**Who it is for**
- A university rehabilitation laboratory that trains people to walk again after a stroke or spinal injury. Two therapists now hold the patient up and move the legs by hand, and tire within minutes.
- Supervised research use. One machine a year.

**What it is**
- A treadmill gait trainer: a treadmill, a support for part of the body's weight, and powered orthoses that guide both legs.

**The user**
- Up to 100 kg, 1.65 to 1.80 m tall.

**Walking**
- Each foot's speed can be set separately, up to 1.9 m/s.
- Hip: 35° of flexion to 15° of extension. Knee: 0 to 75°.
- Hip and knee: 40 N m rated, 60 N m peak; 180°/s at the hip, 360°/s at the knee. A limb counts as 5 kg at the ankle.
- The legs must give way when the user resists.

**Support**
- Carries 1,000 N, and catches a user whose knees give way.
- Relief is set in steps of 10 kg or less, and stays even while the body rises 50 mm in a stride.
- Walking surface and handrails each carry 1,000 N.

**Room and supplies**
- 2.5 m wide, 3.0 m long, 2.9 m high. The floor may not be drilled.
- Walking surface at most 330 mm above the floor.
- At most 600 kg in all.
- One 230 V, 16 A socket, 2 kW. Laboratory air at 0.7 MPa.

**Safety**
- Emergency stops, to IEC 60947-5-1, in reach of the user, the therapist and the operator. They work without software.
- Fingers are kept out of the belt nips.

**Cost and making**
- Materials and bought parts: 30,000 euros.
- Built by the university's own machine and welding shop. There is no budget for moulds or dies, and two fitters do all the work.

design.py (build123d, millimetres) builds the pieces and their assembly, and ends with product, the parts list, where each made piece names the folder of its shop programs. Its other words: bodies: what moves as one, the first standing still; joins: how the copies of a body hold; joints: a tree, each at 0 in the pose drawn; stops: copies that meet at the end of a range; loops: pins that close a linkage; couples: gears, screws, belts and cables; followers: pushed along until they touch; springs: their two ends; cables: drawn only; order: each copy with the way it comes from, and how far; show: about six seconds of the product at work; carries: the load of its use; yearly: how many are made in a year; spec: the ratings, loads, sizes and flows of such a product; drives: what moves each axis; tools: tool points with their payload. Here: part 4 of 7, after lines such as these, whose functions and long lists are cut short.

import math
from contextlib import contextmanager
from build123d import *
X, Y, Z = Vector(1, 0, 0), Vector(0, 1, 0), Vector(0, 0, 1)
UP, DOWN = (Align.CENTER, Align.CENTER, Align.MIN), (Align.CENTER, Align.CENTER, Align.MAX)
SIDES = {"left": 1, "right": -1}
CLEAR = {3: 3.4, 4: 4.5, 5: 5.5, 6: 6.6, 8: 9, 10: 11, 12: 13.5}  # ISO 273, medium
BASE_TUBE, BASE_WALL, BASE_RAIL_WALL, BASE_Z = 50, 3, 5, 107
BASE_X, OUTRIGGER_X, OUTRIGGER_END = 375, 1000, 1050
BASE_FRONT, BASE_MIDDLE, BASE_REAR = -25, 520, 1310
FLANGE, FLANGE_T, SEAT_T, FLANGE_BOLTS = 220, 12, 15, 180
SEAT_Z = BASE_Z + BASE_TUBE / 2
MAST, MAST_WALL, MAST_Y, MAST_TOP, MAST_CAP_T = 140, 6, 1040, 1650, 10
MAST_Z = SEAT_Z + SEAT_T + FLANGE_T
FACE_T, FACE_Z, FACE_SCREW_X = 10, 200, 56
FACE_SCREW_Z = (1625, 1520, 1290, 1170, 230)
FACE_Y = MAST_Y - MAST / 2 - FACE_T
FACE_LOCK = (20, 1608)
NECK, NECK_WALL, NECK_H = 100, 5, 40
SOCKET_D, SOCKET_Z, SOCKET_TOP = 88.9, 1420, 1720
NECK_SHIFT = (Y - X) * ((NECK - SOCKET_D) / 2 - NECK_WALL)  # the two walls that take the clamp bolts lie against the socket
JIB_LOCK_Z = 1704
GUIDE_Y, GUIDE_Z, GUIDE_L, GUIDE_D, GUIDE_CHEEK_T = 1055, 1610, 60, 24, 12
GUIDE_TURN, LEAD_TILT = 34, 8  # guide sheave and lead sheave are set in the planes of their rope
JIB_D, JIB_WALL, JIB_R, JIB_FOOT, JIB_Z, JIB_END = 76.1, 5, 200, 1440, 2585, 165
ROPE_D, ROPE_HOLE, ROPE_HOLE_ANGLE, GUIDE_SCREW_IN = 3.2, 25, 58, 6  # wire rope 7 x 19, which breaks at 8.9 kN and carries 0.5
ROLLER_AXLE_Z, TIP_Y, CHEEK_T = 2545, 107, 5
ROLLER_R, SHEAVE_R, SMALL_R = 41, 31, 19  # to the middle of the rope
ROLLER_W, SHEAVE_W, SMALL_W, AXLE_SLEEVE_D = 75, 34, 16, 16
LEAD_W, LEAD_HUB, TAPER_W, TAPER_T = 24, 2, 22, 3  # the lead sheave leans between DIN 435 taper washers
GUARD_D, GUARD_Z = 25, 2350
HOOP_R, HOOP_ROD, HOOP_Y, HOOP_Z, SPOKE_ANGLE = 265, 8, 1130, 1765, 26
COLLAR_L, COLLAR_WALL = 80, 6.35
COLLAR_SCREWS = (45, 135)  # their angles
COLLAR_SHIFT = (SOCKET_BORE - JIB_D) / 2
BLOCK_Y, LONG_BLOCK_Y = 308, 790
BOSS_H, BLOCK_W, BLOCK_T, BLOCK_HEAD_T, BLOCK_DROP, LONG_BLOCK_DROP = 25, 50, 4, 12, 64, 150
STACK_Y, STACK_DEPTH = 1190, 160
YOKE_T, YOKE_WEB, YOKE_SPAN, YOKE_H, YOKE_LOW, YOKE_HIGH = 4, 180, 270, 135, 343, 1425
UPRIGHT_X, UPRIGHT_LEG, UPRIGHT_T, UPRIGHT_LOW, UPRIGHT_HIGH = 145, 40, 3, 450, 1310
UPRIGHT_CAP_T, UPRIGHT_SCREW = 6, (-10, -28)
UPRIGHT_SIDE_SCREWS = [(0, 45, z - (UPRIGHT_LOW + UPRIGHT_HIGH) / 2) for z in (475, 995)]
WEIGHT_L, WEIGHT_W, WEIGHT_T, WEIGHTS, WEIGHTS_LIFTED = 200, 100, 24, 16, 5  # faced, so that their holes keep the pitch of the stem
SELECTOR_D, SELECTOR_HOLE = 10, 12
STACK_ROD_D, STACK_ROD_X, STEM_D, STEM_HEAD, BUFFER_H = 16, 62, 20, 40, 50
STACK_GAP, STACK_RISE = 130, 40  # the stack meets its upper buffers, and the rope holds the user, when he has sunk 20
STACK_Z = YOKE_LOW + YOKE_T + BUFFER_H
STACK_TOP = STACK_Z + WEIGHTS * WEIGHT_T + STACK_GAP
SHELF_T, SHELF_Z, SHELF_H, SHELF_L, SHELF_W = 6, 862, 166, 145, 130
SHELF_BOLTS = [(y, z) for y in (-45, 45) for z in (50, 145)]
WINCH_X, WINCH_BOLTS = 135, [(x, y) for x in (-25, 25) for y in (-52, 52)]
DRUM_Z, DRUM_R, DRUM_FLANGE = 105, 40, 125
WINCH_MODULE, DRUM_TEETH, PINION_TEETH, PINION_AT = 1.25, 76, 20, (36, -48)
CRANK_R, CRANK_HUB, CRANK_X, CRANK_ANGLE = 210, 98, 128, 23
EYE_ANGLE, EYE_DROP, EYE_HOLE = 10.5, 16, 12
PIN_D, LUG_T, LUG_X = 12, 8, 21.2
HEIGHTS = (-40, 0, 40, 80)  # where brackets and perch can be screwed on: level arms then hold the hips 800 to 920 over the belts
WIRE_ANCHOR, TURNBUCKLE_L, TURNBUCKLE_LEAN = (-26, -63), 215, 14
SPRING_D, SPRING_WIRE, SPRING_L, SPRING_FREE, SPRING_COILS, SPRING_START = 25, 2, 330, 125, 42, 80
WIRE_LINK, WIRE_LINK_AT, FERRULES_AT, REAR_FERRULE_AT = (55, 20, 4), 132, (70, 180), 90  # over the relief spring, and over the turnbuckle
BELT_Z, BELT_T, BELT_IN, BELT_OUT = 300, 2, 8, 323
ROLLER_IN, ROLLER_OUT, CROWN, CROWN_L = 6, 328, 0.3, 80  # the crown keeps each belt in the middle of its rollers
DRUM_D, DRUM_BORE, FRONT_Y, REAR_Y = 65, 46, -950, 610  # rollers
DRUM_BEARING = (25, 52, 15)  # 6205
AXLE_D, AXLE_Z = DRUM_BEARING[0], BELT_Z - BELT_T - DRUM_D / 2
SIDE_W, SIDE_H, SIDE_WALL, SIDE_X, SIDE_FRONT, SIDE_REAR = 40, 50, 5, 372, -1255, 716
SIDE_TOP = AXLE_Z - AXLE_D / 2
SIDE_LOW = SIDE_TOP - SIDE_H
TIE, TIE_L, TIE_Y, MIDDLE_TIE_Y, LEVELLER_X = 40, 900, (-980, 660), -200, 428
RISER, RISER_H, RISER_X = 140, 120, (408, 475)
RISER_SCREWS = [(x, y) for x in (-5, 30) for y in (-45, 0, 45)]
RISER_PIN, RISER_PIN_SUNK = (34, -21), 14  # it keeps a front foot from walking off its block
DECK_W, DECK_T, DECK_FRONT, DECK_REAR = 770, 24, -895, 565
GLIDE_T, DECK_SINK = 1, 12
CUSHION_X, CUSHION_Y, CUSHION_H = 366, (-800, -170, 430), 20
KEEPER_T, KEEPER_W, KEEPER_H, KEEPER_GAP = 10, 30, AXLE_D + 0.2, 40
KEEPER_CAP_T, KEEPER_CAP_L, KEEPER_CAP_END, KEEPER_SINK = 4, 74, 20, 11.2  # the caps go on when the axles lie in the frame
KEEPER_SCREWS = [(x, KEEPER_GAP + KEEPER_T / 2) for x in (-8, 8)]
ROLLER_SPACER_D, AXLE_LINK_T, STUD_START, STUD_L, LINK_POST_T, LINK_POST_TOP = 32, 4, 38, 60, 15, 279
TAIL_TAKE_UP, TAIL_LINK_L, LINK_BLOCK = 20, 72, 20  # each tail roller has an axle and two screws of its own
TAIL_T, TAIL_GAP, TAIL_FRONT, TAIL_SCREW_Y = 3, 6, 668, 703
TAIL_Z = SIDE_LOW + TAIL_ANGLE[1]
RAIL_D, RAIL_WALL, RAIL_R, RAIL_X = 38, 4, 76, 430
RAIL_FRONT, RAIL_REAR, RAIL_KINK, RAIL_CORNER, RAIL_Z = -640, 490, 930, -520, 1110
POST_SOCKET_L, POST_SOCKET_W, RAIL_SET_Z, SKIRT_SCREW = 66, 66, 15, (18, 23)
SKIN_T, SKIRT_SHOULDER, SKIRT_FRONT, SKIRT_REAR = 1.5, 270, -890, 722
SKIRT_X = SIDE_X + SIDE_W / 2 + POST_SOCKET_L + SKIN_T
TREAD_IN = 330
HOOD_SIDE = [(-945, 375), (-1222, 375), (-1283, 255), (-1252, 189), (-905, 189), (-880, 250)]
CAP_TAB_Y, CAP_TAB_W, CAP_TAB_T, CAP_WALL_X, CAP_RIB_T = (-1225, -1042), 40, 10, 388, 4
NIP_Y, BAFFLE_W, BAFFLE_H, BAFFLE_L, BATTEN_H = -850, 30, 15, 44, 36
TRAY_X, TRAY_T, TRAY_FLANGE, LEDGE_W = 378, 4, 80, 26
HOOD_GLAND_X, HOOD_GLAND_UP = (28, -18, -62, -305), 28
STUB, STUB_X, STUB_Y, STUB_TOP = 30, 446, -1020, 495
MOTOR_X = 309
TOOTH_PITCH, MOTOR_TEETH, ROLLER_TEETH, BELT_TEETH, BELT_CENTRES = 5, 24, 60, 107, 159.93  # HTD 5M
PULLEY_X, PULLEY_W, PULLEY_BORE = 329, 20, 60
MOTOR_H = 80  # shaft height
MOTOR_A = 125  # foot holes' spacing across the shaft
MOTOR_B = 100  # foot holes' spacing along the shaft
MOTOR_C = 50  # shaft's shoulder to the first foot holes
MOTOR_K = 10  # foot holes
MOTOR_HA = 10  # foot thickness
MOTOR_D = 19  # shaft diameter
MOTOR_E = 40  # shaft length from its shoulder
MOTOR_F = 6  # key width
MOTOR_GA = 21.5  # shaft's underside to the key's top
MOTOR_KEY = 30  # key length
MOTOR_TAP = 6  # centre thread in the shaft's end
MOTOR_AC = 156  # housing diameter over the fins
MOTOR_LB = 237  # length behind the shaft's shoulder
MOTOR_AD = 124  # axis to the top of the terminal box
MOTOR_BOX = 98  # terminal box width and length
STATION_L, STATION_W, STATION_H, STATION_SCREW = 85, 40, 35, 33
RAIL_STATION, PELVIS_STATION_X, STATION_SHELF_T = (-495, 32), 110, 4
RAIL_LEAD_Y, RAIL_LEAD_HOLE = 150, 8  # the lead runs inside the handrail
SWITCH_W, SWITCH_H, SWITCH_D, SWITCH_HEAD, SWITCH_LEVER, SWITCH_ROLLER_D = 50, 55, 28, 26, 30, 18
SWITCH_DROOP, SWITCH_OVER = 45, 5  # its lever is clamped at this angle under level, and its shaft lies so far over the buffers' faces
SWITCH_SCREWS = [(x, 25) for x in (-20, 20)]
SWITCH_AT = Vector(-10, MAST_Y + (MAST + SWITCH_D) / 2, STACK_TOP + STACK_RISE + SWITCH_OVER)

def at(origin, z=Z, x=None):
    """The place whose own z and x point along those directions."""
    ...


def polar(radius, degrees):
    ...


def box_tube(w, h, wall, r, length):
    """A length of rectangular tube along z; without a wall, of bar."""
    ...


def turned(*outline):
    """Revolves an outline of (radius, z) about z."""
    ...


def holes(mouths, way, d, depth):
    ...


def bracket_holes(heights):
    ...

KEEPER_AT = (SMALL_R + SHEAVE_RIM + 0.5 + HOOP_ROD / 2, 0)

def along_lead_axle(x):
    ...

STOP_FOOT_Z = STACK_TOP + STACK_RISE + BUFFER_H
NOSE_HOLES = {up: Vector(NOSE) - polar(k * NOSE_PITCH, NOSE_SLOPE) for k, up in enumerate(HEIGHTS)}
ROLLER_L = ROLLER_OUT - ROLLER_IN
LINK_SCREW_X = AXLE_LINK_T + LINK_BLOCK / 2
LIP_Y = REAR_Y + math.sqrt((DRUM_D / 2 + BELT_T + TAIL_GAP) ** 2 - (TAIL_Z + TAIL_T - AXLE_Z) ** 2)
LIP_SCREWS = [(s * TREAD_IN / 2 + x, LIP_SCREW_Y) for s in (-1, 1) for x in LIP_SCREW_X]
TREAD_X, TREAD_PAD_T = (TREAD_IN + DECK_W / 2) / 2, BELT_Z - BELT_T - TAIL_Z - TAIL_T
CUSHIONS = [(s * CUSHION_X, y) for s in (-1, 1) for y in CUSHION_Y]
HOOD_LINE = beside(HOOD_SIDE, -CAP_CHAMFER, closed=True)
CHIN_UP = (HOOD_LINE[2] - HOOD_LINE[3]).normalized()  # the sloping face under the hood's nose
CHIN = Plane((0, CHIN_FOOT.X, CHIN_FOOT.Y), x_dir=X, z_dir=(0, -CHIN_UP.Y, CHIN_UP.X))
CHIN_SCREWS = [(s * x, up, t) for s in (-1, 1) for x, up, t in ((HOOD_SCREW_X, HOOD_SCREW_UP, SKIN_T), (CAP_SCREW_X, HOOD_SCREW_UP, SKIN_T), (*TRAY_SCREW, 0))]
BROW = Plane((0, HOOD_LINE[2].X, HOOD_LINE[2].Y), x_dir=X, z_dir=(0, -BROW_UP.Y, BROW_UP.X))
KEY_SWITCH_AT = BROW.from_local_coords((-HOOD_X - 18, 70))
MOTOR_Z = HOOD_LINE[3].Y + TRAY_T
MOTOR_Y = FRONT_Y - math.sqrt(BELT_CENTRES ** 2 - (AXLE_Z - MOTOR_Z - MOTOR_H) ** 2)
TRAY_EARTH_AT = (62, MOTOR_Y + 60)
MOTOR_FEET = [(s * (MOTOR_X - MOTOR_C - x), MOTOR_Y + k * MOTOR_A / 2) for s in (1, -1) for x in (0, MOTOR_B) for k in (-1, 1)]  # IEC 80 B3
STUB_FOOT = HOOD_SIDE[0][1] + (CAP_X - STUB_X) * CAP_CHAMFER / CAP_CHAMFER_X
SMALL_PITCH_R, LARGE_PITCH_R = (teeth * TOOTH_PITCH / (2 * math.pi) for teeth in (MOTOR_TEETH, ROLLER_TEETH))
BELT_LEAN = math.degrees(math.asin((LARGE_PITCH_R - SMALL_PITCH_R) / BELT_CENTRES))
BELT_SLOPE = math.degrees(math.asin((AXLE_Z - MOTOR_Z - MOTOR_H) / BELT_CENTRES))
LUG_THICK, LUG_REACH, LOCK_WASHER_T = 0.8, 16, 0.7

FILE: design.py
def make_stop_button_body():
    with BuildPart() as body:
        turned((0, -45), (10.5, -45), (10.5, -13), (11, -13), (11, 0), (15, 0), (15, 11), (0, 11))
    return body.part


def make_stop_button_head():
    with BuildPart() as head:
        turned((0, 11), (9, 11), (9, 20), (20, 20), (20, 37), (0, 37))
        fillet(head.edges().filter_by(GeomType.CIRCLE).sort_by(Axis.Z)[-1], 9)
    return head.part


def make_station_case():
    with BuildPart() as case:
        box_tube(STATION_L, STATION_W, 0, 6, STATION_H)
        fillet(case.edges().group_by(Axis.Z)[-1], 2)
        holes([(s * STATION_SCREW, 0) for s in (-1, 1)], Z, CLEAR[4], STATION_H)
    return case.part


def make_station_head():
    with BuildPart() as head:
        turned((0, 0), (9, 0), (9, 12), (16, 12), (16, 26), (0, 26))
        fillet(head.edges().filter_by(GeomType.CIRCLE).sort_by(Axis.Z)[-1], 7)
    return head.part


def make_rail_grommet():
    r, wall = RAIL_LEAD_HOLE / 2, RAIL_WALL + 1
    with BuildPart() as grommet:
        turned((2.2, -1.5), (r + 1.5, -1.5), (r + 1.5, 0), (r, 0), (r, wall), (r + 1.2, wall), (r, wall + 1.5), (2.2, wall + 1.5))
    return grommet.part


def make_fall_switch():
    """The lever's shaft lies along x, through the origin."""
    with BuildPart() as switch:
        Box(SWITCH_HEAD, SWITCH_HEAD, SWITCH_HEAD)
        with Locations(Z * SWITCH_HEAD / 2):
            Box(SWITCH_W, SWITCH_D, SWITCH_H, align=UP)
        holes([(x, SWITCH_D / 2, z) for x, z in SWITCH_SCREWS], -Y, CLEAR[4], SWITCH_D)
        holes([(0, 0, 0)], X, 7.1, SWITCH_HEAD)
    return switch.part


def make_fall_lever():
    """It swings beside the housing, clear of it over its whole travel."""
    out = SWITCH_W / 2 + 1
    with BuildPart() as lever:
        with BuildSketch(Plane.YZ.offset(out)):
            SlotCenterPoint((SWITCH_LEVER / 2, 0), (0, 0), 10)
        extrude(amount=4)
        with Locations(at(X * 0.2, X)):
            Cylinder(3.5, out, align=UP)
        with Locations(at((out + 4, SWITCH_LEVER, 0), X)):
            Cylinder(SWITCH_ROLLER_D / 2, 7, align=UP)
    return lever.part


def make_mains_plug():
    with BuildPart() as plug:
        box_tube(36, 36, 0, 12, 50)
        with Locations((-9.5, 0, 50), (9.5, 0, 50)):
            Cylinder(2.4, 19, align=UP)
    return plug.part


def motor_helper(part):
    return part.moved(Plane(origin=(0, 0, MOTOR_H), x_dir=(0, 1, 0), z_dir=(1, 0, 0)).location)  # drawn upright, then laid on its feet


def make_motor_housing():
    front, back = -0.14 * MOTOR_AC, -MOTOR_LB + 0.4 * MOTOR_AC  # the finned part
    with BuildPart() as housing:
        with Locations((0, 0, front)):
            Cylinder(MOTOR_AC * 0.44, front - back, align=(Align.CENTER, Align.CENTER, Align.MAX))
            Cylinder(MOTOR_AC * 0.48, MOTOR_AC * 0.12, align=(Align.CENTER, Align.CENTER, Align.MAX))  # front shield
            Cylinder(MOTOR_AC * 0.46, MOTOR_AC * 0.09, align=(Align.CENTER, Align.CENTER, Align.MIN))
            Cylinder(MOTOR_AC * 0.2, -front - 1, align=(Align.CENTER, Align.CENTER, Align.MIN))  # bearing seat
        long = MOTOR_B + 3 * MOTOR_K
        with Locations((0, -MOTOR_H, -MOTOR_C - MOTOR_B / 2)):
            with Locations((MOTOR_A / 2 + 1.4 * MOTOR_K, 0, 0)):
                Box(MOTOR_A / 2 + 1.4 * MOTOR_K - 0.26 * MOTOR_AC, MOTOR_HA, long, align=(Align.MAX, Align.MIN, Align.CENTER))  # feet
            with Locations((-MOTOR_A / 2 - 1.4 * MOTOR_K, 0, 0)):
                Box(MOTOR_A / 2 + 1.4 * MOTOR_K - 0.26 * MOTOR_AC, MOTOR_HA, long, align=(Align.MIN, Align.MIN, Align.CENTER))
            with Locations((0.3 * MOTOR_AC, 0, 0), (-0.3 * MOTOR_AC, 0, 0)):
                Box(0.08 * MOTOR_AC, MOTOR_H - 0.25 * MOTOR_AC, long, align=(Align.CENTER, Align.MIN, Align.CENTER))
        with Locations(*[Location((x, -MOTOR_H, z), (90, 0, 0)) for x in (-MOTOR_A / 2, MOTOR_A / 2) for z in (-MOTOR_C, -MOTOR_C - MOTOR_B)]):
            Cylinder(MOTOR_K / 2, 3 * MOTOR_HA, mode=Mode.SUBTRACT)
        with Locations((0, MOTOR_AD - 1, front - MOTOR_BOX * 0.62)):
            Box(MOTOR_BOX, MOTOR_AD - MOTOR_AC * 0.4, MOTOR_BOX, align=(Align.CENTER, Align.MAX, Align.CENTER))  # terminal box
        with Locations((0, MOTOR_AD - 4, front - MOTOR_BOX * 0.62)):
            Box(MOTOR_BOX + 4, 8, MOTOR_BOX + 4)  # its lid
            with GridLocations(MOTOR_BOX - 10, 0.1, 2, 1):
                with Locations((0, 4, MOTOR_BOX / 2 - 5), (0, 4, 5 - MOTOR_BOX / 2)):
                    Box(6, 2, 6, mode=Mode.SUBTRACT)  # screws, sunk
        with Locations(Location((MOTOR_BOX / 2, (MOTOR_AD + MOTOR_AC / 2) / 2 - 4, front - MOTOR_BOX * 0.62), (0, 90, 0))):
            Cylinder(MOTOR_AD * 0.08, 6)  # cable entry, plugged
        Cylinder(MOTOR_D / 2 + 0.1, 3 * MOTOR_LB, mode=Mode.SUBTRACT)
        with Locations((0, 0, (front + back) / 2)):
            Cylinder(0.22 * MOTOR_AC + 0.5, (front - back) / 2 + 6, mode=Mode.SUBTRACT)  # the rotor's room
        with BuildSketch(Plane.XY.offset(front)):
            with PolarLocations(MOTOR_AC * 0.45, 36):
                Rectangle(MOTOR_AC * 0.1, MOTOR_AC * 0.018)
        extrude(amount=back - front)  # cooling fins
    return motor_helper(housing.part)


def make_motor_cowl():
    with BuildPart() as cowl:
        with Locations((0, 0, -MOTOR_LB)):
            Cylinder(MOTOR_AC / 2, MOTOR_AC * 0.4, align=(Align.CENTER, Align.CENTER, Align.MIN))
        fillet(cowl.edges().group_by(Axis.Z)[0], MOTOR_AC * 0.05)
        with Locations((0, 0, 3 - MOTOR_LB)):
            Cylinder(MOTOR_AC * 0.47, MOTOR_AC, align=(Align.CENTER, Align.CENTER, Align.MIN), mode=Mode.SUBTRACT)
        with BuildSketch(Plane.XY.offset(-MOTOR_LB)):
            for k in (0.36, 0.3, 0.24, 0.18, 0.12):
                Circle(MOTOR_AC * (k + 0.018))
                Circle(MOTOR_AC * (k - 0.018), mode=Mode.SUBTRACT)
            with PolarLocations(0, 3):
                Rectangle(MOTOR_AC, MOTOR_AC * 0.04, mode=Mode.SUBTRACT)  # spokes
        extrude(amount=4, mode=Mode.SUBTRACT)  # air grille
    return motor_helper(cowl.part)


def make_motor_shaft():
    with BuildPart() as shaft:
        with Locations((0, 0, MOTOR_E)):
            Cylinder(MOTOR_D / 2, MOTOR_E + MOTOR_LB - 0.1 * MOTOR_AC, align=(Align.CENTER, Align.CENTER, Align.MAX))
        chamfer(shaft.edges().group_by(Axis.Z)[-1], MOTOR_D * 0.05)
        with Locations((0, MOTOR_GA - MOTOR_D / 2, MOTOR_E / 2)):
            Box(MOTOR_F, MOTOR_D / 2, MOTOR_KEY, align=(Align.CENTER, Align.MAX, Align.CENTER))  # key
        with Locations((0, 0, MOTOR_E)):
            Cylinder(MOTOR_TAP / 2, 4 * MOTOR_TAP, mode=Mode.SUBTRACT)
        with Locations((0, 0, 0.13 * MOTOR_AC - MOTOR_LB / 2)):
            Cylinder(0.22 * MOTOR_AC, MOTOR_LB / 2 - 0.27 * MOTOR_AC)  # rotor
        with Locations((0, 0, -MOTOR_LB + 0.2 * MOTOR_AC)):
            Cylinder(MOTOR_AC * 0.1, MOTOR_AC * 0.16)  # fan
            with PolarLocations(MOTOR_AC * 0.22, 7):
                Box(MOTOR_AC * 0.28, 3, MOTOR_AC * 0.16)
    return motor_helper(shaft.part)


# ---------------------------------------------------------------- Putting it together
# Each step of assembly places its copies, gives them to a body and names their joins.
# Screws that have no lock nut go in with medium threadlocker on legs, parallelogram, jib and treadmill; knobs and tracking screws stay dry.

PLACES, BODIES, ORDER = {}, {"frame": []}, [[]]
JOINS, JOINTS, LOOPS, COUPLES, FOLLOWERS, STOPS, SPRINGS, DRIVES, TOOLS, CABLES, FLOWS = ([] for _ in range(11))
EYES, AIR_PORTS, EARTHS, LINKS, SCREWS, STOP_LEADS = ({} for _ in range(6))
STANDARDS = {"Cap screw": "ISO4762", "Button screw": "ISO7380", "Countersunk screw": "ISO10642", "Hex bolt": "ISO4017", "Set screw": "ISO4026"}
WORLD = Location()


def point(place, *xyz):
    return (place * Pos(*xyz)).position


def heading(place, direction):
    return point(place, direction) - place.position


def copy_of(piece, place, body="frame"):
    PLACES.setdefault(piece, []).append(place)
    BODIES.setdefault(body, []).append(f"{piece}-{len(PLACES[piece])}")
    return BODIES[body][-1]


def step(names, way=None, travel=120, **words):
    ORDER[-1].append({"put": names, **({"from": way, "travel": travel} if way is not None else {}), **words})
    return names

def put(piece, places, way=None, body="frame", join=(), **words):
    """One step with one copy, or with a list of them. join: its kind, and the copies that they are joined to."""
    names = step([copy_of(piece, place, body) for place in (places if isinstance(places, list) else [places])], way, **words)
    JOINS.extend([name, other, join[0]] for name in names for other in join[1:])
    return names if isinstance(places, list) else names[0]


def screws(kind, d, length, seats, way, body="frame", place=WORLD, then=()):
    """then: the rest of the way out of a closed room."""
    piece = f"{kind} M{d}x{length}"
    SCREWS[piece] = {"bought": f"{STANDARDS[kind]} M{d}x{length}", "finish": "blackened steel" if kind == "Button screw" and d == 5 else "zinc steel"}
    path = [heading(place, way) * (length + 2)] + list(then)
    return put(piece, [place * at(seat, way) for seat in seats], body=body, path=path)


@contextmanager
def group(name, way, **words):
    """What is built aside, and goes in as one."""
    ORDER.append([])
    yield
    steps = ORDER.pop()
    ORDER[-1].append({"group": name, "steps": steps})
    step(["@" + name], way, **words)


def joint(name, on, moves, where, axis=X, kind="hinge", **words):
    JOINTS.append({"name": name, "type": kind, "on": on, "moves": moves, "at": where, "axis": axis, **words})


def bearing(piece, place, way, housing, outer_body, inner_body):
    outer, _ = step([copy_of(piece + " outer ring", place, outer_body), copy_of(piece + " inner ring", place, inner_body)], way)
    JOINS.append([outer, housing, "press"])


def through_wall(piece, seats, way, wall):
    """Glands and other M16 fittings, with their nuts behind the wall."""
    put(piece, [at(seat, way) for seat in seats], way, travel=35)
    put("Gland nut", [at(Vector(seat) - way * wall, -way) for seat in seats], -way, travel=35)


def earth_point(name, d, place):
    """A screw of its own clamps the wire's lug on a toothed washer, which bites through the paint."""
    way, lug = heading(place, Z), place * Pos(Z * LOCK_WASHER_T)
    put(f"Lock washer M{d}", place, way, travel=12)
    put(f"Earth lug M{d}", lug, way, travel=12)
    screws("Cap screw", d, d + 2, [Z * LUG_THICK], Z, place=lug)
    EARTHS[name] = [point(lug, p) for p in ((LUG_REACH + 15, 0, 90), (LUG_REACH + 15, 0, 2.3), (LUG_REACH, 0, 2.3))]


def stop_station(place, body):
    step([copy_of("Stop station case", place, body), copy_of("Stop station head", place * Pos(Z * STATION_H), body)], Z)
    screws("Cap screw", 4, 40, [(s * STATION_SCREW, 0, STATION_H) for s in (-1, 1)], Z, body, place)
    STOP_LEADS[body] = point(place, STATION_L / 2, 0, STATION_H / 2)


def sheave_axle(y, z, half, cheek, bolt, sleeve, wheels, way, body="frame", balls=0):
    """Sheaves on a sleeve that a bolt clamps between two cheeks. balls: the width of a sheave that runs on two bearings."""
    with group(wheels[0][0], way):
        put(sleeve, at((-half, y, z), X), body=body)
        for name, piece, x in wheels:
            wheel = put(piece, at((x, y, z), X), -X if x < 0 else X, name)
            joint(name, body, name, (x, y, z))
            for s in (1, -1) if balls else ():
                bearing("Sheave bearing", at((s * balls / 2, y, z), X * -s), X * s, wheel, name, body)
    screws("Hex bolt", 10, bolt, [(half + cheek, y, z)], X, body)
    put("Lock nut M10", at((-half - cheek, y, z), -X), -X, body)


REAR_ROLLER_Y = STACK_Y - ROLLER_R
LIFT_AT = (0, JIB_END, ROLLER_AXLE_Z + ROLLER_R)  # where the rope leaves the jib; the harness hangs on two falls, from the tip roller and the front block
BLOCK_TOP, LONG_BLOCK_TOP = JIB_Z - JIB_D / 2 - BOSS_H, JIB_Z - COLLAR_SHIFT - SOCKET_D / 2 - BOSS_H
GUIDE_PLACE = at((MAST / 2 + GUIDE_L, GUIDE_Y, GUIDE_Z), polar(1, -GUIDE_TURN))
GUIDE_FACE = GUIDE_PLACE * Pos(Z * GUIDE_CHEEK_T)
GUIDE_AT, LEAD_AT = point(GUIDE_FACE, Z * (SMALL_W + 1) / 2), Vector(0, LONG_BLOCK_Y, LONG_BLOCK_TOP - BLOCK_DROP)
ANCHOR_AT = Vector(0, MAST_Y, MAST_TOP) + WIRE_ANCHOR
TWIN_X = (SHEAVE_W + 3) / 4


def assemble_base():
    inner = BASE_X - BASE_TUBE / 2
    beam = put("Mast beam", at((-inner, MAST_Y, BASE_Z), X))
    put("Mast seat", Pos(0, MAST_Y, SEAT_Z), Z, join=("weld", beam))
    rails = [put("Base rail", at((s * BASE_X, BASE_FRONT + BASE_TUBE / 2, BASE_Z), Y, -X), X * s, join=("weld", beam)) for s in (1, -1)]
    feet = {(s * BASE_X, BASE_MIDDLE): rail for s, rail in zip((1, -1), rails)}
    for y, way in ((BASE_FRONT, -Y), (BASE_REAR, Y)):
        tube = put("Base cross tube", at((-inner - BASE_TUBE, y, BASE_Z), X), way, join=("weld", *rails))
        feet |= {(x, y): tube for x in (-BASE_X, BASE_X, OUTRIGGER_X)}
    for (x, y), tube in feet.items():
        put("Foot bush", Pos(x, y, SEAT_Z - BASE_TUBE), Z, join=("weld", tube))
    for y in (BASE_FRONT, BASE_REAR):
        for x, way in ((OUTRIGGER_END, X), (-inner - BASE_TUBE, -X)):
            put("Base plug", at((x, y, BASE_Z), way), way, join=("press", feet[BASE_X, y]))
    for k, (x, y) in enumerate(feet, 1):
        with group(f"foot {k}", -Z):
            step([copy_of("Foot stud", Pos(x, y)), copy_of("Foot pad", Pos(x, y))])
            put("Thin nut M16", at((x, y, SEAT_Z - BASE_TUBE), -Z), Z)


def assemble_mast():
    with group("mast", Z):
        foot = put("Mast flange", Pos(0, MAST_Y, MAST_Z - FLANGE_T))
        column = put("Mast column", Pos(0, MAST_Y, MAST_Z), Z, join=("weld", foot))
        cap = put("Mast cap", Pos(0, MAST_Y, MAST_TOP - MAST_CAP_T), Z, join=("weld", column))
        socket = put("Jib socket", Pos(0, MAST_Y, SOCKET_Z), Z, join=("weld", cap))
        put("Mast neck", Pos(NECK_SHIFT + (0, MAST_Y, MAST_TOP)), Z, join=("weld", cap, socket))
        put("Plunger boss", at((SOCKET_D / 2 + BOSS_H, MAST_Y, JIB_LOCK_Z), -X), X, join=("weld", socket))
        boss = put("Guide boss", at((MAST / 2, GUIDE_Y, GUIDE_Z), X), X, join=("weld", column))
        cheek = put("Guide cheek", GUIDE_PLACE, X, join=("weld", boss))
        put("Rope keeper", GUIDE_FACE * Pos(*KEEPER_AT, (SMALL_W + 1) / 2), X, join=("weld", cheek))
        put("Spreader eye", at(ANCHOR_AT - Y * BLOCK_T / 2, Y), Z, join=("weld", cap))  # a third such eye anchors the relief spring's wire
        with group("top yoke", Y):
            top = put("Stack yoke", at((0, STACK_Y, YOKE_HIGH), -Z), join=("weld", column))
            for s in (-1, 1):
                tube = put("Stack stop", at((s * STACK_ROD_X, STACK_Y, YOKE_HIGH - YOKE_T), -Z), -Z, join=("weld", top))
                put("Stop foot", Pos(s * STACK_ROD_X, STACK_Y, STOP_FOOT_Z), -Z, join=("weld", tube))
            put("Rope guard", Pos(0, STACK_Y, YOKE_HIGH), Z, join=("weld", top))
        low = put("Stack yoke", Pos(0, STACK_Y, YOKE_LOW), Y, join=("weld", column))
        for s in (1, -1):
            middle = at((s * UPRIGHT_X, STACK_Y, (UPRIGHT_LOW + UPRIGHT_HIGH) / 2), Z, X * s)
            upright = put("Stack upright", middle, X * s, join=("weld", top, low))
            lid = at((s * UPRIGHT_X, STACK_Y, UPRIGHT_HIGH - UPRIGHT_CAP_T), Z, X * s)
            put("Upright cap", lid, Z, join=("weld", upright))
            screws("Cap screw", 8, 16, [(*UPRIGHT_SCREW, UPRIGHT_CAP_T)], Z, place=lid)
            screws("Button screw", 4, 8, UPRIGHT_SIDE_SCREWS, X, place=middle)
    screws("Hex bolt", 12, 25, [(sx * FLANGE_BOLTS / 2, MAST_Y + sy * FLANGE_BOLTS / 2, MAST_Z) for sx in (-1, 1) for sy in (-1, 1)], Z)
    put("Face plate", at((0, FACE_Y + FACE_T, FACE_Z), -Y), -Y)
    screws("Button screw", 6, 16, [(s * FACE_SCREW_X, FACE_Y, z) for s in (-1, 1) for z in FACE_SCREW_Z], -Y)
    put("Face plunger", at((FACE_LOCK[0], FACE_Y, FACE_LOCK[1]), -Y), -Y)  # it hangs the plate on the mast until the screws are in
    put("Thread plug", [at((x, FACE_Y, z), -Y) for x, z in sorted(bracket_holes(HEIGHTS) - bracket_holes([0]))], -Y, travel=20)


def assemble_stack():
    rods, play = [(s * STACK_ROD_X, STACK_Y) for s in (-1, 1)], SELECTOR_HOLE - SELECTOR_D
    way_in = {"path": [Z * 90, Y * 2 * STACK_DEPTH]}
    _, lever = step([copy_of("Fall switch", Pos(SWITCH_AT)), copy_of("Fall switch lever", Pos(SWITCH_AT) * Rot(-SWITCH_DROOP, 0, 0), "fall lever")], Y, 2 * STACK_DEPTH)
    screws("Cap screw", 4, 35, [SWITCH_AT + (x, SWITCH_D / 2, z) for x, z in SWITCH_SCREWS], Y)
    under = put("Stack buffer", [Pos(*rod, YOKE_LOW + YOKE_T) for rod in rods], join=("glue", "Stack yoke-2"), **way_in)
    over = [put("Stack buffer", Pos(*rod, STACK_TOP + STACK_RISE), Y, join=("glue", f"Stop foot-{k}")) for k, rod in enumerate(rods, 1)]
    for k in range(WEIGHTS - WEIGHTS_LIFTED):
        under = [put("Weight plate", Pos(0, STACK_Y, STACK_Z + k * WEIGHT_T), join=("rests", *under), **way_in)]
    # the top plate is pinned to the stem; the others hang on the selector pin, lower by its play
    lifted = [put("Weight plate", Pos(0, STACK_Y, STACK_TOP - k * WEIGHT_T - play * (k > 1)), Y, "counterweight", travel=STACK_DEPTH) for k in range(WEIGHTS_LIFTED, 0, -1)]
    JOINS.extend([upper, lower, "rests"] for lower, upper in zip(lifted, lifted[1:-1]))
    put("Selector stem", Pos(0, STACK_Y, STACK_Z + STACK_GAP), body="counterweight", path=[Z * (WEIGHTS * WEIGHT_T + 10), Y * 63, Z * -100, Y * STACK_DEPTH])
    put("Stem pin", at((0, STACK_Y - 40, STACK_TOP - WEIGHT_T / 2), Y), Y, "counterweight", ("press", lifted[-1]))  # it springs open in its hole; drawn solid, as fitted
    selector = at((0, STACK_Y + WEIGHT_W / 2, STACK_TOP - (WEIGHTS_LIFTED - 0.5) * WEIGHT_T - play / 2), Y)
    magnet = put("Selector magnet", selector, Y, "counterweight", ("magnet", lifted[0]))
    put("Selector pin", selector, Y, "counterweight", ("glue", magnet))
    put("Eye bolt", Pos(0, STACK_Y, STACK_TOP + STEM_HEAD), body="counterweight", path=[Z * 30, Y * 2 * STACK_DEPTH])
    put("Stack rod", [Pos(*rod, YOKE_LOW) for rod in rods], Z)
    for z, way in ((YOKE_LOW, -Z), (YOKE_HIGH, Z)):
        put("Large washer", [at((*rod, z), way) for rod in rods], way)
        screws("Hex bolt", 8, 16, [Vector(*rod, z) + way * 2 for rod in rods], way)
    # The winch first draws it against its upper buffers; only then, with that end of the rope held, does the harness follow the drum.
    joint("counterweight", "frame", "counterweight", (0, STACK_Y, GUARD_Z), -Z, "cord", range=[-STACK_RISE, STACK_GAP - play], holds_by="load")
    STOPS.append({"joint": "counterweight", "at": STACK_GAP - play, "between": [lifted[0], under[0]]})
    STOPS.append({"joint": "counterweight", "at": -STACK_RISE, "between": [lifted[-1], over[0]]})
    # It trips at 18 to 27 degrees, when the user has sunk 11 to 13 under the lowest point of his stride, and is forced open at 50, before the buffers
    joint("fall switch", "frame", "fall lever", SWITCH_AT, range=[0, 80])
    FOLLOWERS.append({"joint": "fall switch", "between": [lever, lifted[-1]], "toward": -1})


def assemble_collar(place, jib):
    """Two screws draw its far side against the jib while it is welded."""
    place = place * Pos(Y * COLLAR_SHIFT)
    collar = put("Jib collar", place, heading(place, -Z), join=("weld", jib))
    for way in (Vector(polar(1, angle)) for angle in COLLAR_SCREWS):
        screws("Cap screw", 6, 8, [Z * COLLAR_L / 2 + way * (JIB_D / 2 - COLLAR_SHIFT * way.Y + 8)], way, place=place)
    return collar


def assemble_lead_sheave(half):
    """Its axle leans, between taper washers inside and outside the cheeks."""
    axis = X.rotate(Axis.Y, -LEAD_TILT)
    on_axle, outside = lambda x: LEAD_AT + axis * along_lead_axle(x), half + BLOCK_T + TAPER_T
    with group("lead sheave", -Y):
        put("Lead sleeve", at(on_axle(TAPER_T - half), axis))
        put("Lead sheave", at(LEAD_AT, axis), axis, "lead sheave")
        for s in (1, -1):
            put("Taper washer", at(on_axle(s * (half - TAPER_T)), X * -s, Z * s), X * s)
    for s in (1, -1):
        put("Taper washer", at(on_axle(s * outside), X * s, Z * -s), X * s)
    screws("Hex bolt", 10, 65, [on_axle(outside)], axis)
    put("Lock nut M10", at(on_axle(-outside), -axis), -axis)
    joint("lead sheave", "frame", "lead sheave", LEAD_AT, axis)


def assemble_jib():
    with group("jib", Z):
        jib = put("Jib", Pos(0, MAST_Y, JIB_FOOT))
        hub = assemble_collar(Pos(0, MAST_Y, SOCKET_TOP), jib)
        collar = assemble_collar(at((0, LONG_BLOCK_Y - COLLAR_L / 2, JIB_Z), Y), jib)
        put("Block boss", Pos(0, BLOCK_Y, BLOCK_TOP), -Z, join=("weld", jib))
        put("Block boss", Pos(0, LONG_BLOCK_Y, LONG_BLOCK_TOP), -Z, join=("weld", collar))
        ways = [Vector(polar(1, s * SPOKE_ANGLE - 90)) for s in (-1, 1)]
        spokes = [put("Hoop spoke", at(Vector(0, MAST_Y + COLLAR_SHIFT, HOOP_Z) + way * SOCKET_D / 2, way), way, join=("weld", hub)) for way in ways]
        put("Hoop", at((0, HOOP_Y, HOOP_Z), Z, Y), -Z, join=("weld", *spokes))
        sides = ((JIB_D / 2, X), (-JIB_D / 2 - CHEEK_T, -X))
        for x, way in sides:
            put("Tip cheek", at((x, TIP_Y, ROLLER_AXLE_Z), X), way, join=("weld", jib))
        cheeks = [put("Rear cheek", at((x, REAR_ROLLER_Y, ROLLER_AXLE_Z), X), way, join=("weld", jib)) for x, way in sides]
        guard = put("Guard plate", Pos(0, STACK_Y, GUARD_Z), -Z, join=("weld", *cheeks))
        put("Guard bush", Pos(0, STACK_Y, GUARD_Z), -Z)
        put("Rope guide", at((0, JIB_END, JIB_Z), Y), -Y, travel=140)
        screws("Button screw", 4, 12, [(0, JIB_END + GUIDE_SCREW_IN, JIB_Z - JIB_D / 2)], -Z)
        for name, y in (("tip roller", TIP_Y), ("rear roller", REAR_ROLLER_Y)):
            sheave_axle(y, ROLLER_AXLE_Z, JIB_D / 2, CHEEK_T, 100, "Roller sleeve", [(name, "Rope roller", 0)], Z, balls=ROLLER_W)
    for way in (X, -Y):
        screws("Hex bolt", 10, 16, [Vector(0, MAST_Y, MAST_TOP + NECK_H / 2) + way * (JIB_D / 2 + 16)], way)
    put("Jib plunger", at((SOCKET_D / 2 + BOSS_H, MAST_Y, JIB_LOCK_Z), X), X)  # it locks the jib over the belts, and the bolts take up the play
    half = (SHEAVE_W + 1) / 2
    for name, cheeks, y, top in (("front block", ["Block cheek"] * 2, BLOCK_Y, BLOCK_TOP), ("rear block", ["Long block cheek", "Far block cheek"], LONG_BLOCK_Y, LONG_BLOCK_TOP)):
        with group(name, -Z):
            head = put("Block head", Pos(0, y, top - BLOCK_HEAD_T))
            for s, cheek in zip((1, -1), cheeks):
                put(cheek, at((s * half, y, top), X * s), X * s, join=("weld", head))
        screws("Cap screw", 10, 30, [(0, y, top - BLOCK_HEAD_T)], -Z)
    sheave_axle(BLOCK_Y, BLOCK_TOP - BLOCK_DROP, half, BLOCK_T, 55, "Block sleeve", [("front block sheave", "Sheave", 0)], -Z)
    assemble_lead_sheave(half)
    twins = [("wire sheave", "Small sheave", -TWIN_X), ("spare sheave", "Small sheave", TWIN_X)]  # the spare one takes the wire of a second relief spring
    sheave_axle(LONG_BLOCK_Y, LONG_BLOCK_TOP - LONG_BLOCK_DROP, half, BLOCK_T, 55, "Twin sleeve", twins, -Z)


def assemble_winch():
    axis = heading(GUIDE_FACE, Z)
    put("Short sleeve", GUIDE_FACE, axis)
    put("Small sheave", at(GUIDE_AT, axis), axis, "guide sheave")
    put("Washer M10", GUIDE_FACE * Pos(Z * (SMALL_W + 1)), axis)
    screws("Hex bolt", 10, 30, [Z * (SMALL_W + 3)], Z, place=GUIDE_FACE)
    joint("guide sheave", "frame", "guide sheave", GUIDE_AT, axis)
    put("Winch shelf", Pos(MAST / 2, MAST_Y, SHELF_Z), X)
    screws("Hex bolt", 6, 12, [(MAST / 2 + SHELF_T, MAST_Y + y, SHELF_Z + z) for y, z in SHELF_BOLTS], X)
    base = Pos(WINCH_X, MAST_Y, SHELF_Z + SHELF_T)
    drum, crank = base * at(Z * DRUM_Z, X), base * at((0, PINION_AT[0], DRUM_Z + PINION_AT[1]), X)
    step([copy_of("Winch frame", base), copy_of("Winch cover", base), copy_of("Winch drum", drum, "drum"), copy_of("Winch crank", crank, "crank"),
          copy_of("Winch grip", crank * Pos(*polar(CRANK_R, 90 - CRANK_ANGLE), CRANK_X), "crank")], X)
    put("Lock nut M8", [base * Pos(x, y, 4) for x, y in WINCH_BOLTS if y < 0], -Y)
    put("Lock nut M8", [base * Pos(x, y, 4) for x, y in WINCH_BOLTS if y > 0], path=[Z * 10, Y * -200])
    screws("Hex bolt", 8, 20, [(x, y, -SHELF_T) for x, y in WINCH_BOLTS], -Z, place=base)
    joint("crank", "frame", "crank", crank.position, holds_by=["Winch frame-1", "Winch crank-1"])
    joint("drum", "frame", "drum", drum.position)
    COUPLES.append({"follows": "drum", "drive": "crank", "ratio": -PINION_TEETH / DRUM_TEETH, "between": ["Winch drum-1", "Winch crank-1"], "unit": True})


def assemble_treadmill_frame():
    for s in (1, -1):
        front, place = (at((s * x, y, 0), Z, X * s) for x, y in zip(RISER_X, TIE_Y))
        block = put("Front riser", front, Z)
        put("Block dowel", front * Pos(*RISER_PIN, RISER_H - RISER_PIN_SUNK), Z, join=("press", block))
        put("Rear riser", place, Z)
        put("Riser plate", place * Pos(Z * RISER_H), Z)
        screws("Hex bolt", 8, 20, [(x, y, RISER_H + 6) for x, y in RISER_SCREWS], Z, place=place)
    with group("treadmill frame", Z):
        middle = put("Middle tie", at((-SIDE_X - SIDE_W / 2, MIDDLE_TIE_Y, SIDE_LOW - TIE / 4), X))
        beams = put("Side beam", [at((s * SIDE_X, SIDE_FRONT, SIDE_LOW + SIDE_H / 2), Y, X * -s) for s in (1, -1)], Z, join=("weld", middle))
        ties = put("Foot tie", [at((-TIE_L / 2, y, SIDE_LOW - TIE / 2), X) for y in TIE_Y], -Z, join=("weld", *beams))
        put("Motor tray", WORLD, -Z, join=("weld", *beams))
        put("Nip guard", WORLD, -Z, join=("weld", ties[0]))
        put("Link post", at((0, TIE_Y[0] - TIE / 2, SIDE_LOW - TIE), -Y), Z, join=("weld", ties[0]))
        put("Tail angle", at((0, SIDE_REAR, SIDE_LOW), -X, -Y), Z, join=("weld", ties[1]))
        for y, tie in zip(TIE_Y, ties):
            put("Tie bush", [Pos(s * LEVELLER_X, y, SIDE_LOW - TIE) for s in (1, -1)], Z, join=("weld", tie))
        for s, beam in zip((1, -1), beams):
            put("Post socket", [at((s * RAIL_X, y, SIDE_LOW + SIDE_H / 2), Z, X * s) for y in (RAIL_FRONT, RAIL_REAR)], X * s, join=("weld", beam))
            put("Beam baffle", at((s * SIDE_X, NIP_Y, SIDE_TOP + BAFFLE_H / 2), -Y), Z, join=("weld", beam))
            put("Axle keeper", [at((s * SIDE_X, y, SIDE_TOP), Z, X * k) for y, k in ((FRONT_Y, -1), (REAR_Y, 1))], Z, join=("weld", beam))
            put("Guard rest", at((s * SIDE_X, TAIL_FRONT, (SIDE_TOP + TAIL_Z) / 2), Y), Z, join=("weld", beam))
        feet = [(s * LEVELLER_X, y) for y in TIE_Y for s in (1, -1)]
        put("Thin nut M16", [at((x, y, SIDE_LOW - TIE), -Z) for x, y in feet], -Z)
        for (x, y), riser in zip(feet, ("Front riser-1", "Front riser-2", "Rear riser-1", "Rear riser-2")):
            put("Leveller", Pos(x, y, RISER_H), -Z, join=("rests", riser))


def assemble_roller(piece, side, y):
    s = SIDES[side]
    body, place = f"{side} {piece.lower()}", at((s * ROLLER_IN, y, AXLE_Z), X * s)
    mesh = BELT_SLOPE - 90 - BELT_LEAN - math.degrees((math.radians(180 - 2 * BELT_LEAN) * SMALL_PITCH_R + polar(BELT_CENTRES, BELT_LEAN)[0]) / LARGE_PITCH_R)
    with group(body, X * s, travel=SIDE_X + KEEPER_W):
        tube = put(piece, place, body=body)
        bearing("Roller bearing", place, X * -s, tube, body, "frame")
        bearing("Roller bearing", place * Pos(Z * (ROLLER_L - DRUM_BEARING[2])), X * s, tube, body, "frame")
        if piece == "Drive roller":
            put("Roller pulley", at((s * (PULLEY_X + PULLEY_W / 2), y, AXLE_Z), X) * Rot(0, 0, mesh), X * s, body, ("press", tube))
    put("Circlip 25", place * Pos(Z * ROLLER_L), X * s)


MOTOR_PULLEYS = {side: at((s * (PULLEY_X + PULLEY_W / 2), MOTOR_Y, MOTOR_Z + MOTOR_H), X) for side, s in SIDES.items()}


def assemble_belts():
    """Deck and axles are laid out beside the frame, where the four endless belts slide on over their free ends.
    All is lowered between the open keepers as one, and only then screwed fast. Returns the glide sheet."""
    put("Deck cushion", [Pos(x, y, SIDE_TOP) for x, y in CUSHIONS], Z)
    with group("deck, rollers and belts", Z, travel=300):
        deck = put("Deck", Pos(Z * (BELT_Z - BELT_T - GLIDE_T)))
        sheet = put("Glide sheet", Pos(Z * (BELT_Z - BELT_T)), Z, join=("glue", deck))
        put("Deck batten", at((0, NIP_Y, BELT_Z - BELT_T - GLIDE_T - DECK_T - BATTEN_H / 2), X), -Z, join=("glue", deck))
        with group("drive axle", -Y):
            put("Roller axle", at((0, FRONT_Y, AXLE_Z), X))
            put("Roller spacer", at((-ROLLER_IN, FRONT_Y, AXLE_Z), X), X)
            with group("axle link", X):
                link = put("Axle link", at((0, FRONT_Y, AXLE_Z), X, -Y))
                put("Link stud", at((0, FRONT_Y - STUD_START - STUD_L, AXLE_Z), -Y), -Y, join=("weld", link))
        for side, s in SIDES.items():
            with group(f"{side} tail axle", Y):
                link = put("Tail link", at((s * AXLE_LINK_T / 2, REAR_Y, AXLE_Z), X))
                put("Tail axle", at((0, REAR_Y, AXLE_Z), X * s), X * s, join=("weld", link))
                put("Link block", at((s * LINK_SCREW_X, REAR_Y + TAIL_LINK_L, AXLE_Z), -Y), X * s, join=("weld", link))
                put("Tail spacer", at((s * AXLE_LINK_T, REAR_Y, AXLE_Z), X * s), X * s)
                assemble_roller("Tail roller", side, REAR_Y)
            put("Walking belt", at((s * (BELT_IN + BELT_OUT) / 2, (FRONT_Y + REAR_Y) / 2, AXLE_Z), X), X * s, travel=SIDE_X + KEEPER_W)
            assemble_roller("Drive roller", side, FRONT_Y)  # after its belt, which wouldn't pass the pulley
            put("Toothed belt", MOTOR_PULLEYS[side] * Rot(0, 0, BELT_SLOPE), X * s)
    put("Lock nut M8", at((0, TIE_Y[0] - TIE / 2 - LINK_POST_T, AXLE_Z), -Y), -Y, travel=40)
    screws("Cap screw", 8, 45, [(s * LINK_SCREW_X, SIDE_REAR, AXLE_Z) for s in (1, -1)], Y)
    for y, outward in ((FRONT_Y, -Y), (REAR_Y, Y)):
        screws("Cap screw", 8, 60, [Vector(s * SIDE_X, y, AXLE_Z) + outward * (KEEPER_GAP + KEEPER_T) for s in (1, -1)], outward)
        caps = [at((s * SIDE_X, y, SIDE_TOP + KEEPER_H + KEEPER_CAP_T), Z, X * outward.Y) for s in (1, -1)]
        put("Keeper cap", caps, Z)
        screws("Countersunk screw", 5, 12, [point(cap, *screw) for cap in caps for screw in KEEPER_SCREWS], Z)
    screws("Countersunk screw", 6, 30, [(x, y, BELT_Z - BELT_T - 0.28) for x, y in CUSHIONS], Z)
    return sheet


def assemble_treadmill():
    assemble_treadmill_frame()
    sheet = assemble_belts()
    guard = put("Tail guard", WORLD, Y)
    screws("Button screw", 5, 8, [(s * SIDE_X, TAIL_SCREW_Y, TAIL_Z + TAIL_T) for s in (-1, 1)], Z)
    put("Guard lip", [Pos(s * TREAD_IN / 2, LIP_Y, TAIL_Z + TAIL_T) for s in (1, -1)], Z)
    screws("Button screw", 4, 8, [(*screw, TAIL_Z + 2 * TAIL_T) for screw in LIP_SCREWS], Z)
    earth_point("treadmill", 4, at((*TRAY_EARTH_AT, MOTOR_Z), Z, -Y))
    through_wall("Cable gland", [CHIN.from_local_coords((x, HOOD_GLAND_UP)) for x in HOOD_GLAND_X], CHIN.z_dir, TRAY_T)
    for k, (side, s) in enumerate(SIDES.items(), 1):
        belt, rotor, motor = f"{side} belt", f"{side} rotor", at((s * MOTOR_X, MOTOR_Y, MOTOR_Z), Z, X * s)
        tread = s * TREAD_X
        put("Tread pad", at((tread, SIDE_REAR, TAIL_Z + TAIL_T + TREAD_PAD_T / 2), Z * s, X * s), Z, join=("glue", guard))
        put(f"{side.title()} tread strip", Pos(tread, 0, BELT_Z), Z, join=("glue", sheet))
        # The motor comes down inboard and near the roller, its pulley goes into the slack belt, and it is drawn forward.
        with group(f"{side} motor", None, path=[Vector(0, *polar(27, BELT_SLOPE)), X * -s * 25, Z * 300]):
            stator, _, shaft = step([copy_of("Motor housing", motor), copy_of("Motor cowl", motor), copy_of("Motor shaft", motor, rotor)])
            keyed = MOTOR_PULLEYS[side] * Rot(0, 0, BELT_LEAN + BELT_SLOPE)
            put("Motor pulley", keyed, X * s, rotor)
            screws("Set screw", 4, 6, [X * -(MOTOR_D / 2 + 6)], -X, rotor, keyed)
        for way in (-Y, Y):
            put("Lock nut M8", [Pos(x, y, MOTOR_Z + MOTOR_HA) for x, y in MOTOR_FEET if x * s > 0 and (y - MOTOR_Y) * way.Y > 0], path=[way * 30, Z * 300])
        joint(belt, "frame", f"{side} drive roller", (s * BELT_OUT / 2, FRONT_Y, AXLE_Z), -X)
        joint(f"{side} tail roller", "frame", f"{side} tail roller", (s * BELT_OUT / 2, REAR_Y, AXLE_Z), -X)
        joint(rotor, "frame", rotor, point(motor, 0, 0, MOTOR_H), -X)
        COUPLES.append({"follows": f"{side} tail roller", "drive": belt, "between": [f"Tail roller-{k}", f"Drive roller-{k}"], "belt": f"Walking belt-{k}"})
        COUPLES.append({"follows": rotor, "drive": belt, "between": [f"Motor pulley-{k}", f"Roller pulley-{k}"], "belt": f"Toothed belt-{k}"})
        DRIVES.append({"joint": belt, "by": [stator, shaft], "rated": 12, "peak": 18, "speed": 3360})
    screws("Hex bolt", 8, 25, [(x, y, MOTOR_Z - TRAY_T) for x, y in MOTOR_FEET], -Z)
    for side, s in SIDES.items():
        with group(f"{side} side cover", X * s):
            cover = put(f"{side.title()} side cover", WORLD)
            put("Cover end", at((s * SKIRT_X, SKIRT_REAR + SKIN_T * (s > 0), SIDE_LOW), Y * -s, X * s), Y, join=("weld", cover))
        with group(f"{side} handrail", Z):
            rail = put("Handrail", Pos(s * RAIL_X, 0, SIDE_LOW))
            if side == "right":
                shelf = at((*RAIL_STATION, RAIL_Z + STATION_SHELF_T / 2), Z, Y)
                put("Station shelf", shelf, -X, join=("weld", rail))
                stop_station(shelf, "frame")
            put("Rail grommet", Pos(s * RAIL_X, RAIL_LEAD_Y, RAIL_Z - RAIL_D / 2), -Z, join=("snap", rail))
        screws("Hex bolt", 8, 65, [(s * RAIL_X, y + s * POST_SOCKET_W / 2, SIDE_LOW + SIDE_H / 2) for y in (RAIL_FRONT, RAIL_REAR)], Y * s, then=[Z * -50, X * s * 100])
        screws("Set screw", 8, 12, [(s * RAIL_X, y - s * (RAIL_D / 2 + 12), SIDE_LOW + SIDE_H / 2 + RAIL_SET_Z) for y in (RAIL_FRONT, RAIL_REAR)], Y * -s, then=[Y * -s * 5, Z * -65, X * s * 100])
        screws("Button screw", 4, 8, [(s * (RAIL_X + SKIRT_SCREW[0]), y + k * SKIRT_SCREW[1], SIDE_LOW - SKIN_T) for y in (RAIL_FRONT, RAIL_REAR) for k in (-1, 1)], -Z)
        screws("Button screw", 6, 10, [(s * SKIRT_X, y, SIDE_LOW + SIDE_H / 2) for y in (RAIL_FRONT, RAIL_REAR)], X * s)
        with group(f"{side} hood cap", X * s):
            cap = put(f"{side.title()} hood cap", WORLD)
            tabs = put("Cap tab", [at((s * CUSHION_X, y, SIDE_TOP), Z, X * s) for y in CAP_TAB_Y], X * -s, join=("weld", cap))
            put("Cap rib", at(Y * STUB_Y, Y * -s, X * s), X * -s, join=("weld", cap, tabs[1]))
            put("Cap wall", at(X * (s * (CAP_WALL_X + SKIN_T / 2) - SKIN_T / 2), X), X * -s, join=("weld", cap, tabs[1]))
            put("Hood ledge", Pos(s * (CAP_WALL_X - LEDGE_W / 2), (HOOD_SIDE[0][0] + HOOD_SIDE[1][0]) / 2, HOOD_LINE[0].Y - 2 * SKIN_T), X * -s, join=("weld", cap))
            if side == "left":
                post = put("Hood post", Pos(STUB_X, STUB_Y, STUB_FOOT - STUB), Z, join=("weld", cap))
                put("Hood post plug", Pos(STUB_X, STUB_Y, STUB_TOP), Z, join=("press", post))
                screws("Button screw", 5, 8, [(STUB_X + STUB / 2, STUB_Y, STUB_FOOT + 10)], X)
            else:
                through_wall("Key switch", [KEY_SWITCH_AT], BROW.z_dir, SKIN_T)
        screws("Cap screw", 5, 16, [(s * CUSHION_X, y, SIDE_TOP + CAP_TAB_T) for y in CAP_TAB_Y], Z)
    put("Hood", WORLD, Vector(0, CHIN_UP.X, CHIN_UP.Y))
    screws("Button screw", 4, 8, [CHIN.from_local_coords(seat) for seat in CHIN_SCREWS], CHIN.z_dir)


WIRE_TOP = Vector(-TWIN_X, LONG_BLOCK_Y - SMALL_R + 1, LONG_BLOCK_TOP - LONG_BLOCK_DROP + 6)
WIRE_FOOT = Vector(-TWIN_X, NOSE_HOLES[0].X, NOSE_HOLES[0].Y)
WIRE_UP = (WIRE_TOP - WIRE_FOOT).normalized()
TURNBUCKLE_PLACE = Pos(ANCHOR_AT + Z * (EYE_DROP + EYE_HOLE / 2 + 5)) * Rot(TURNBUCKLE_LEAN, 0, 0)
WIRE_BACK = Vector(-TWIN_X, LONG_BLOCK_Y, LONG_BLOCK_TOP - LONG_BLOCK_DROP) + (0, *polar(SMALL_R - 1, TURNBUCKLE_LEAN))
WIRE_END = point(TURNBUCKLE_PLACE, Z * TURNBUCKLE_L)
REAR_FERRULE = WIRE_END + (WIRE_BACK - WIRE_END).normalized() * REAR_FERRULE_AT
SPRING_ENDS = [WIRE_FOOT + WIRE_UP * (SPRING_START + k * SPRING_L) for k in (0, 1)]


def pivot_pins(spots, body):
    half = LUG_X + LUG_T
    for y, z in spots:
        pin = put("Pivot pin", at((half, y, z), -X), X, body)
        put("Circlip 12", at((-half - 0.15, y, z), -X), -X, body, ("snap", pin))
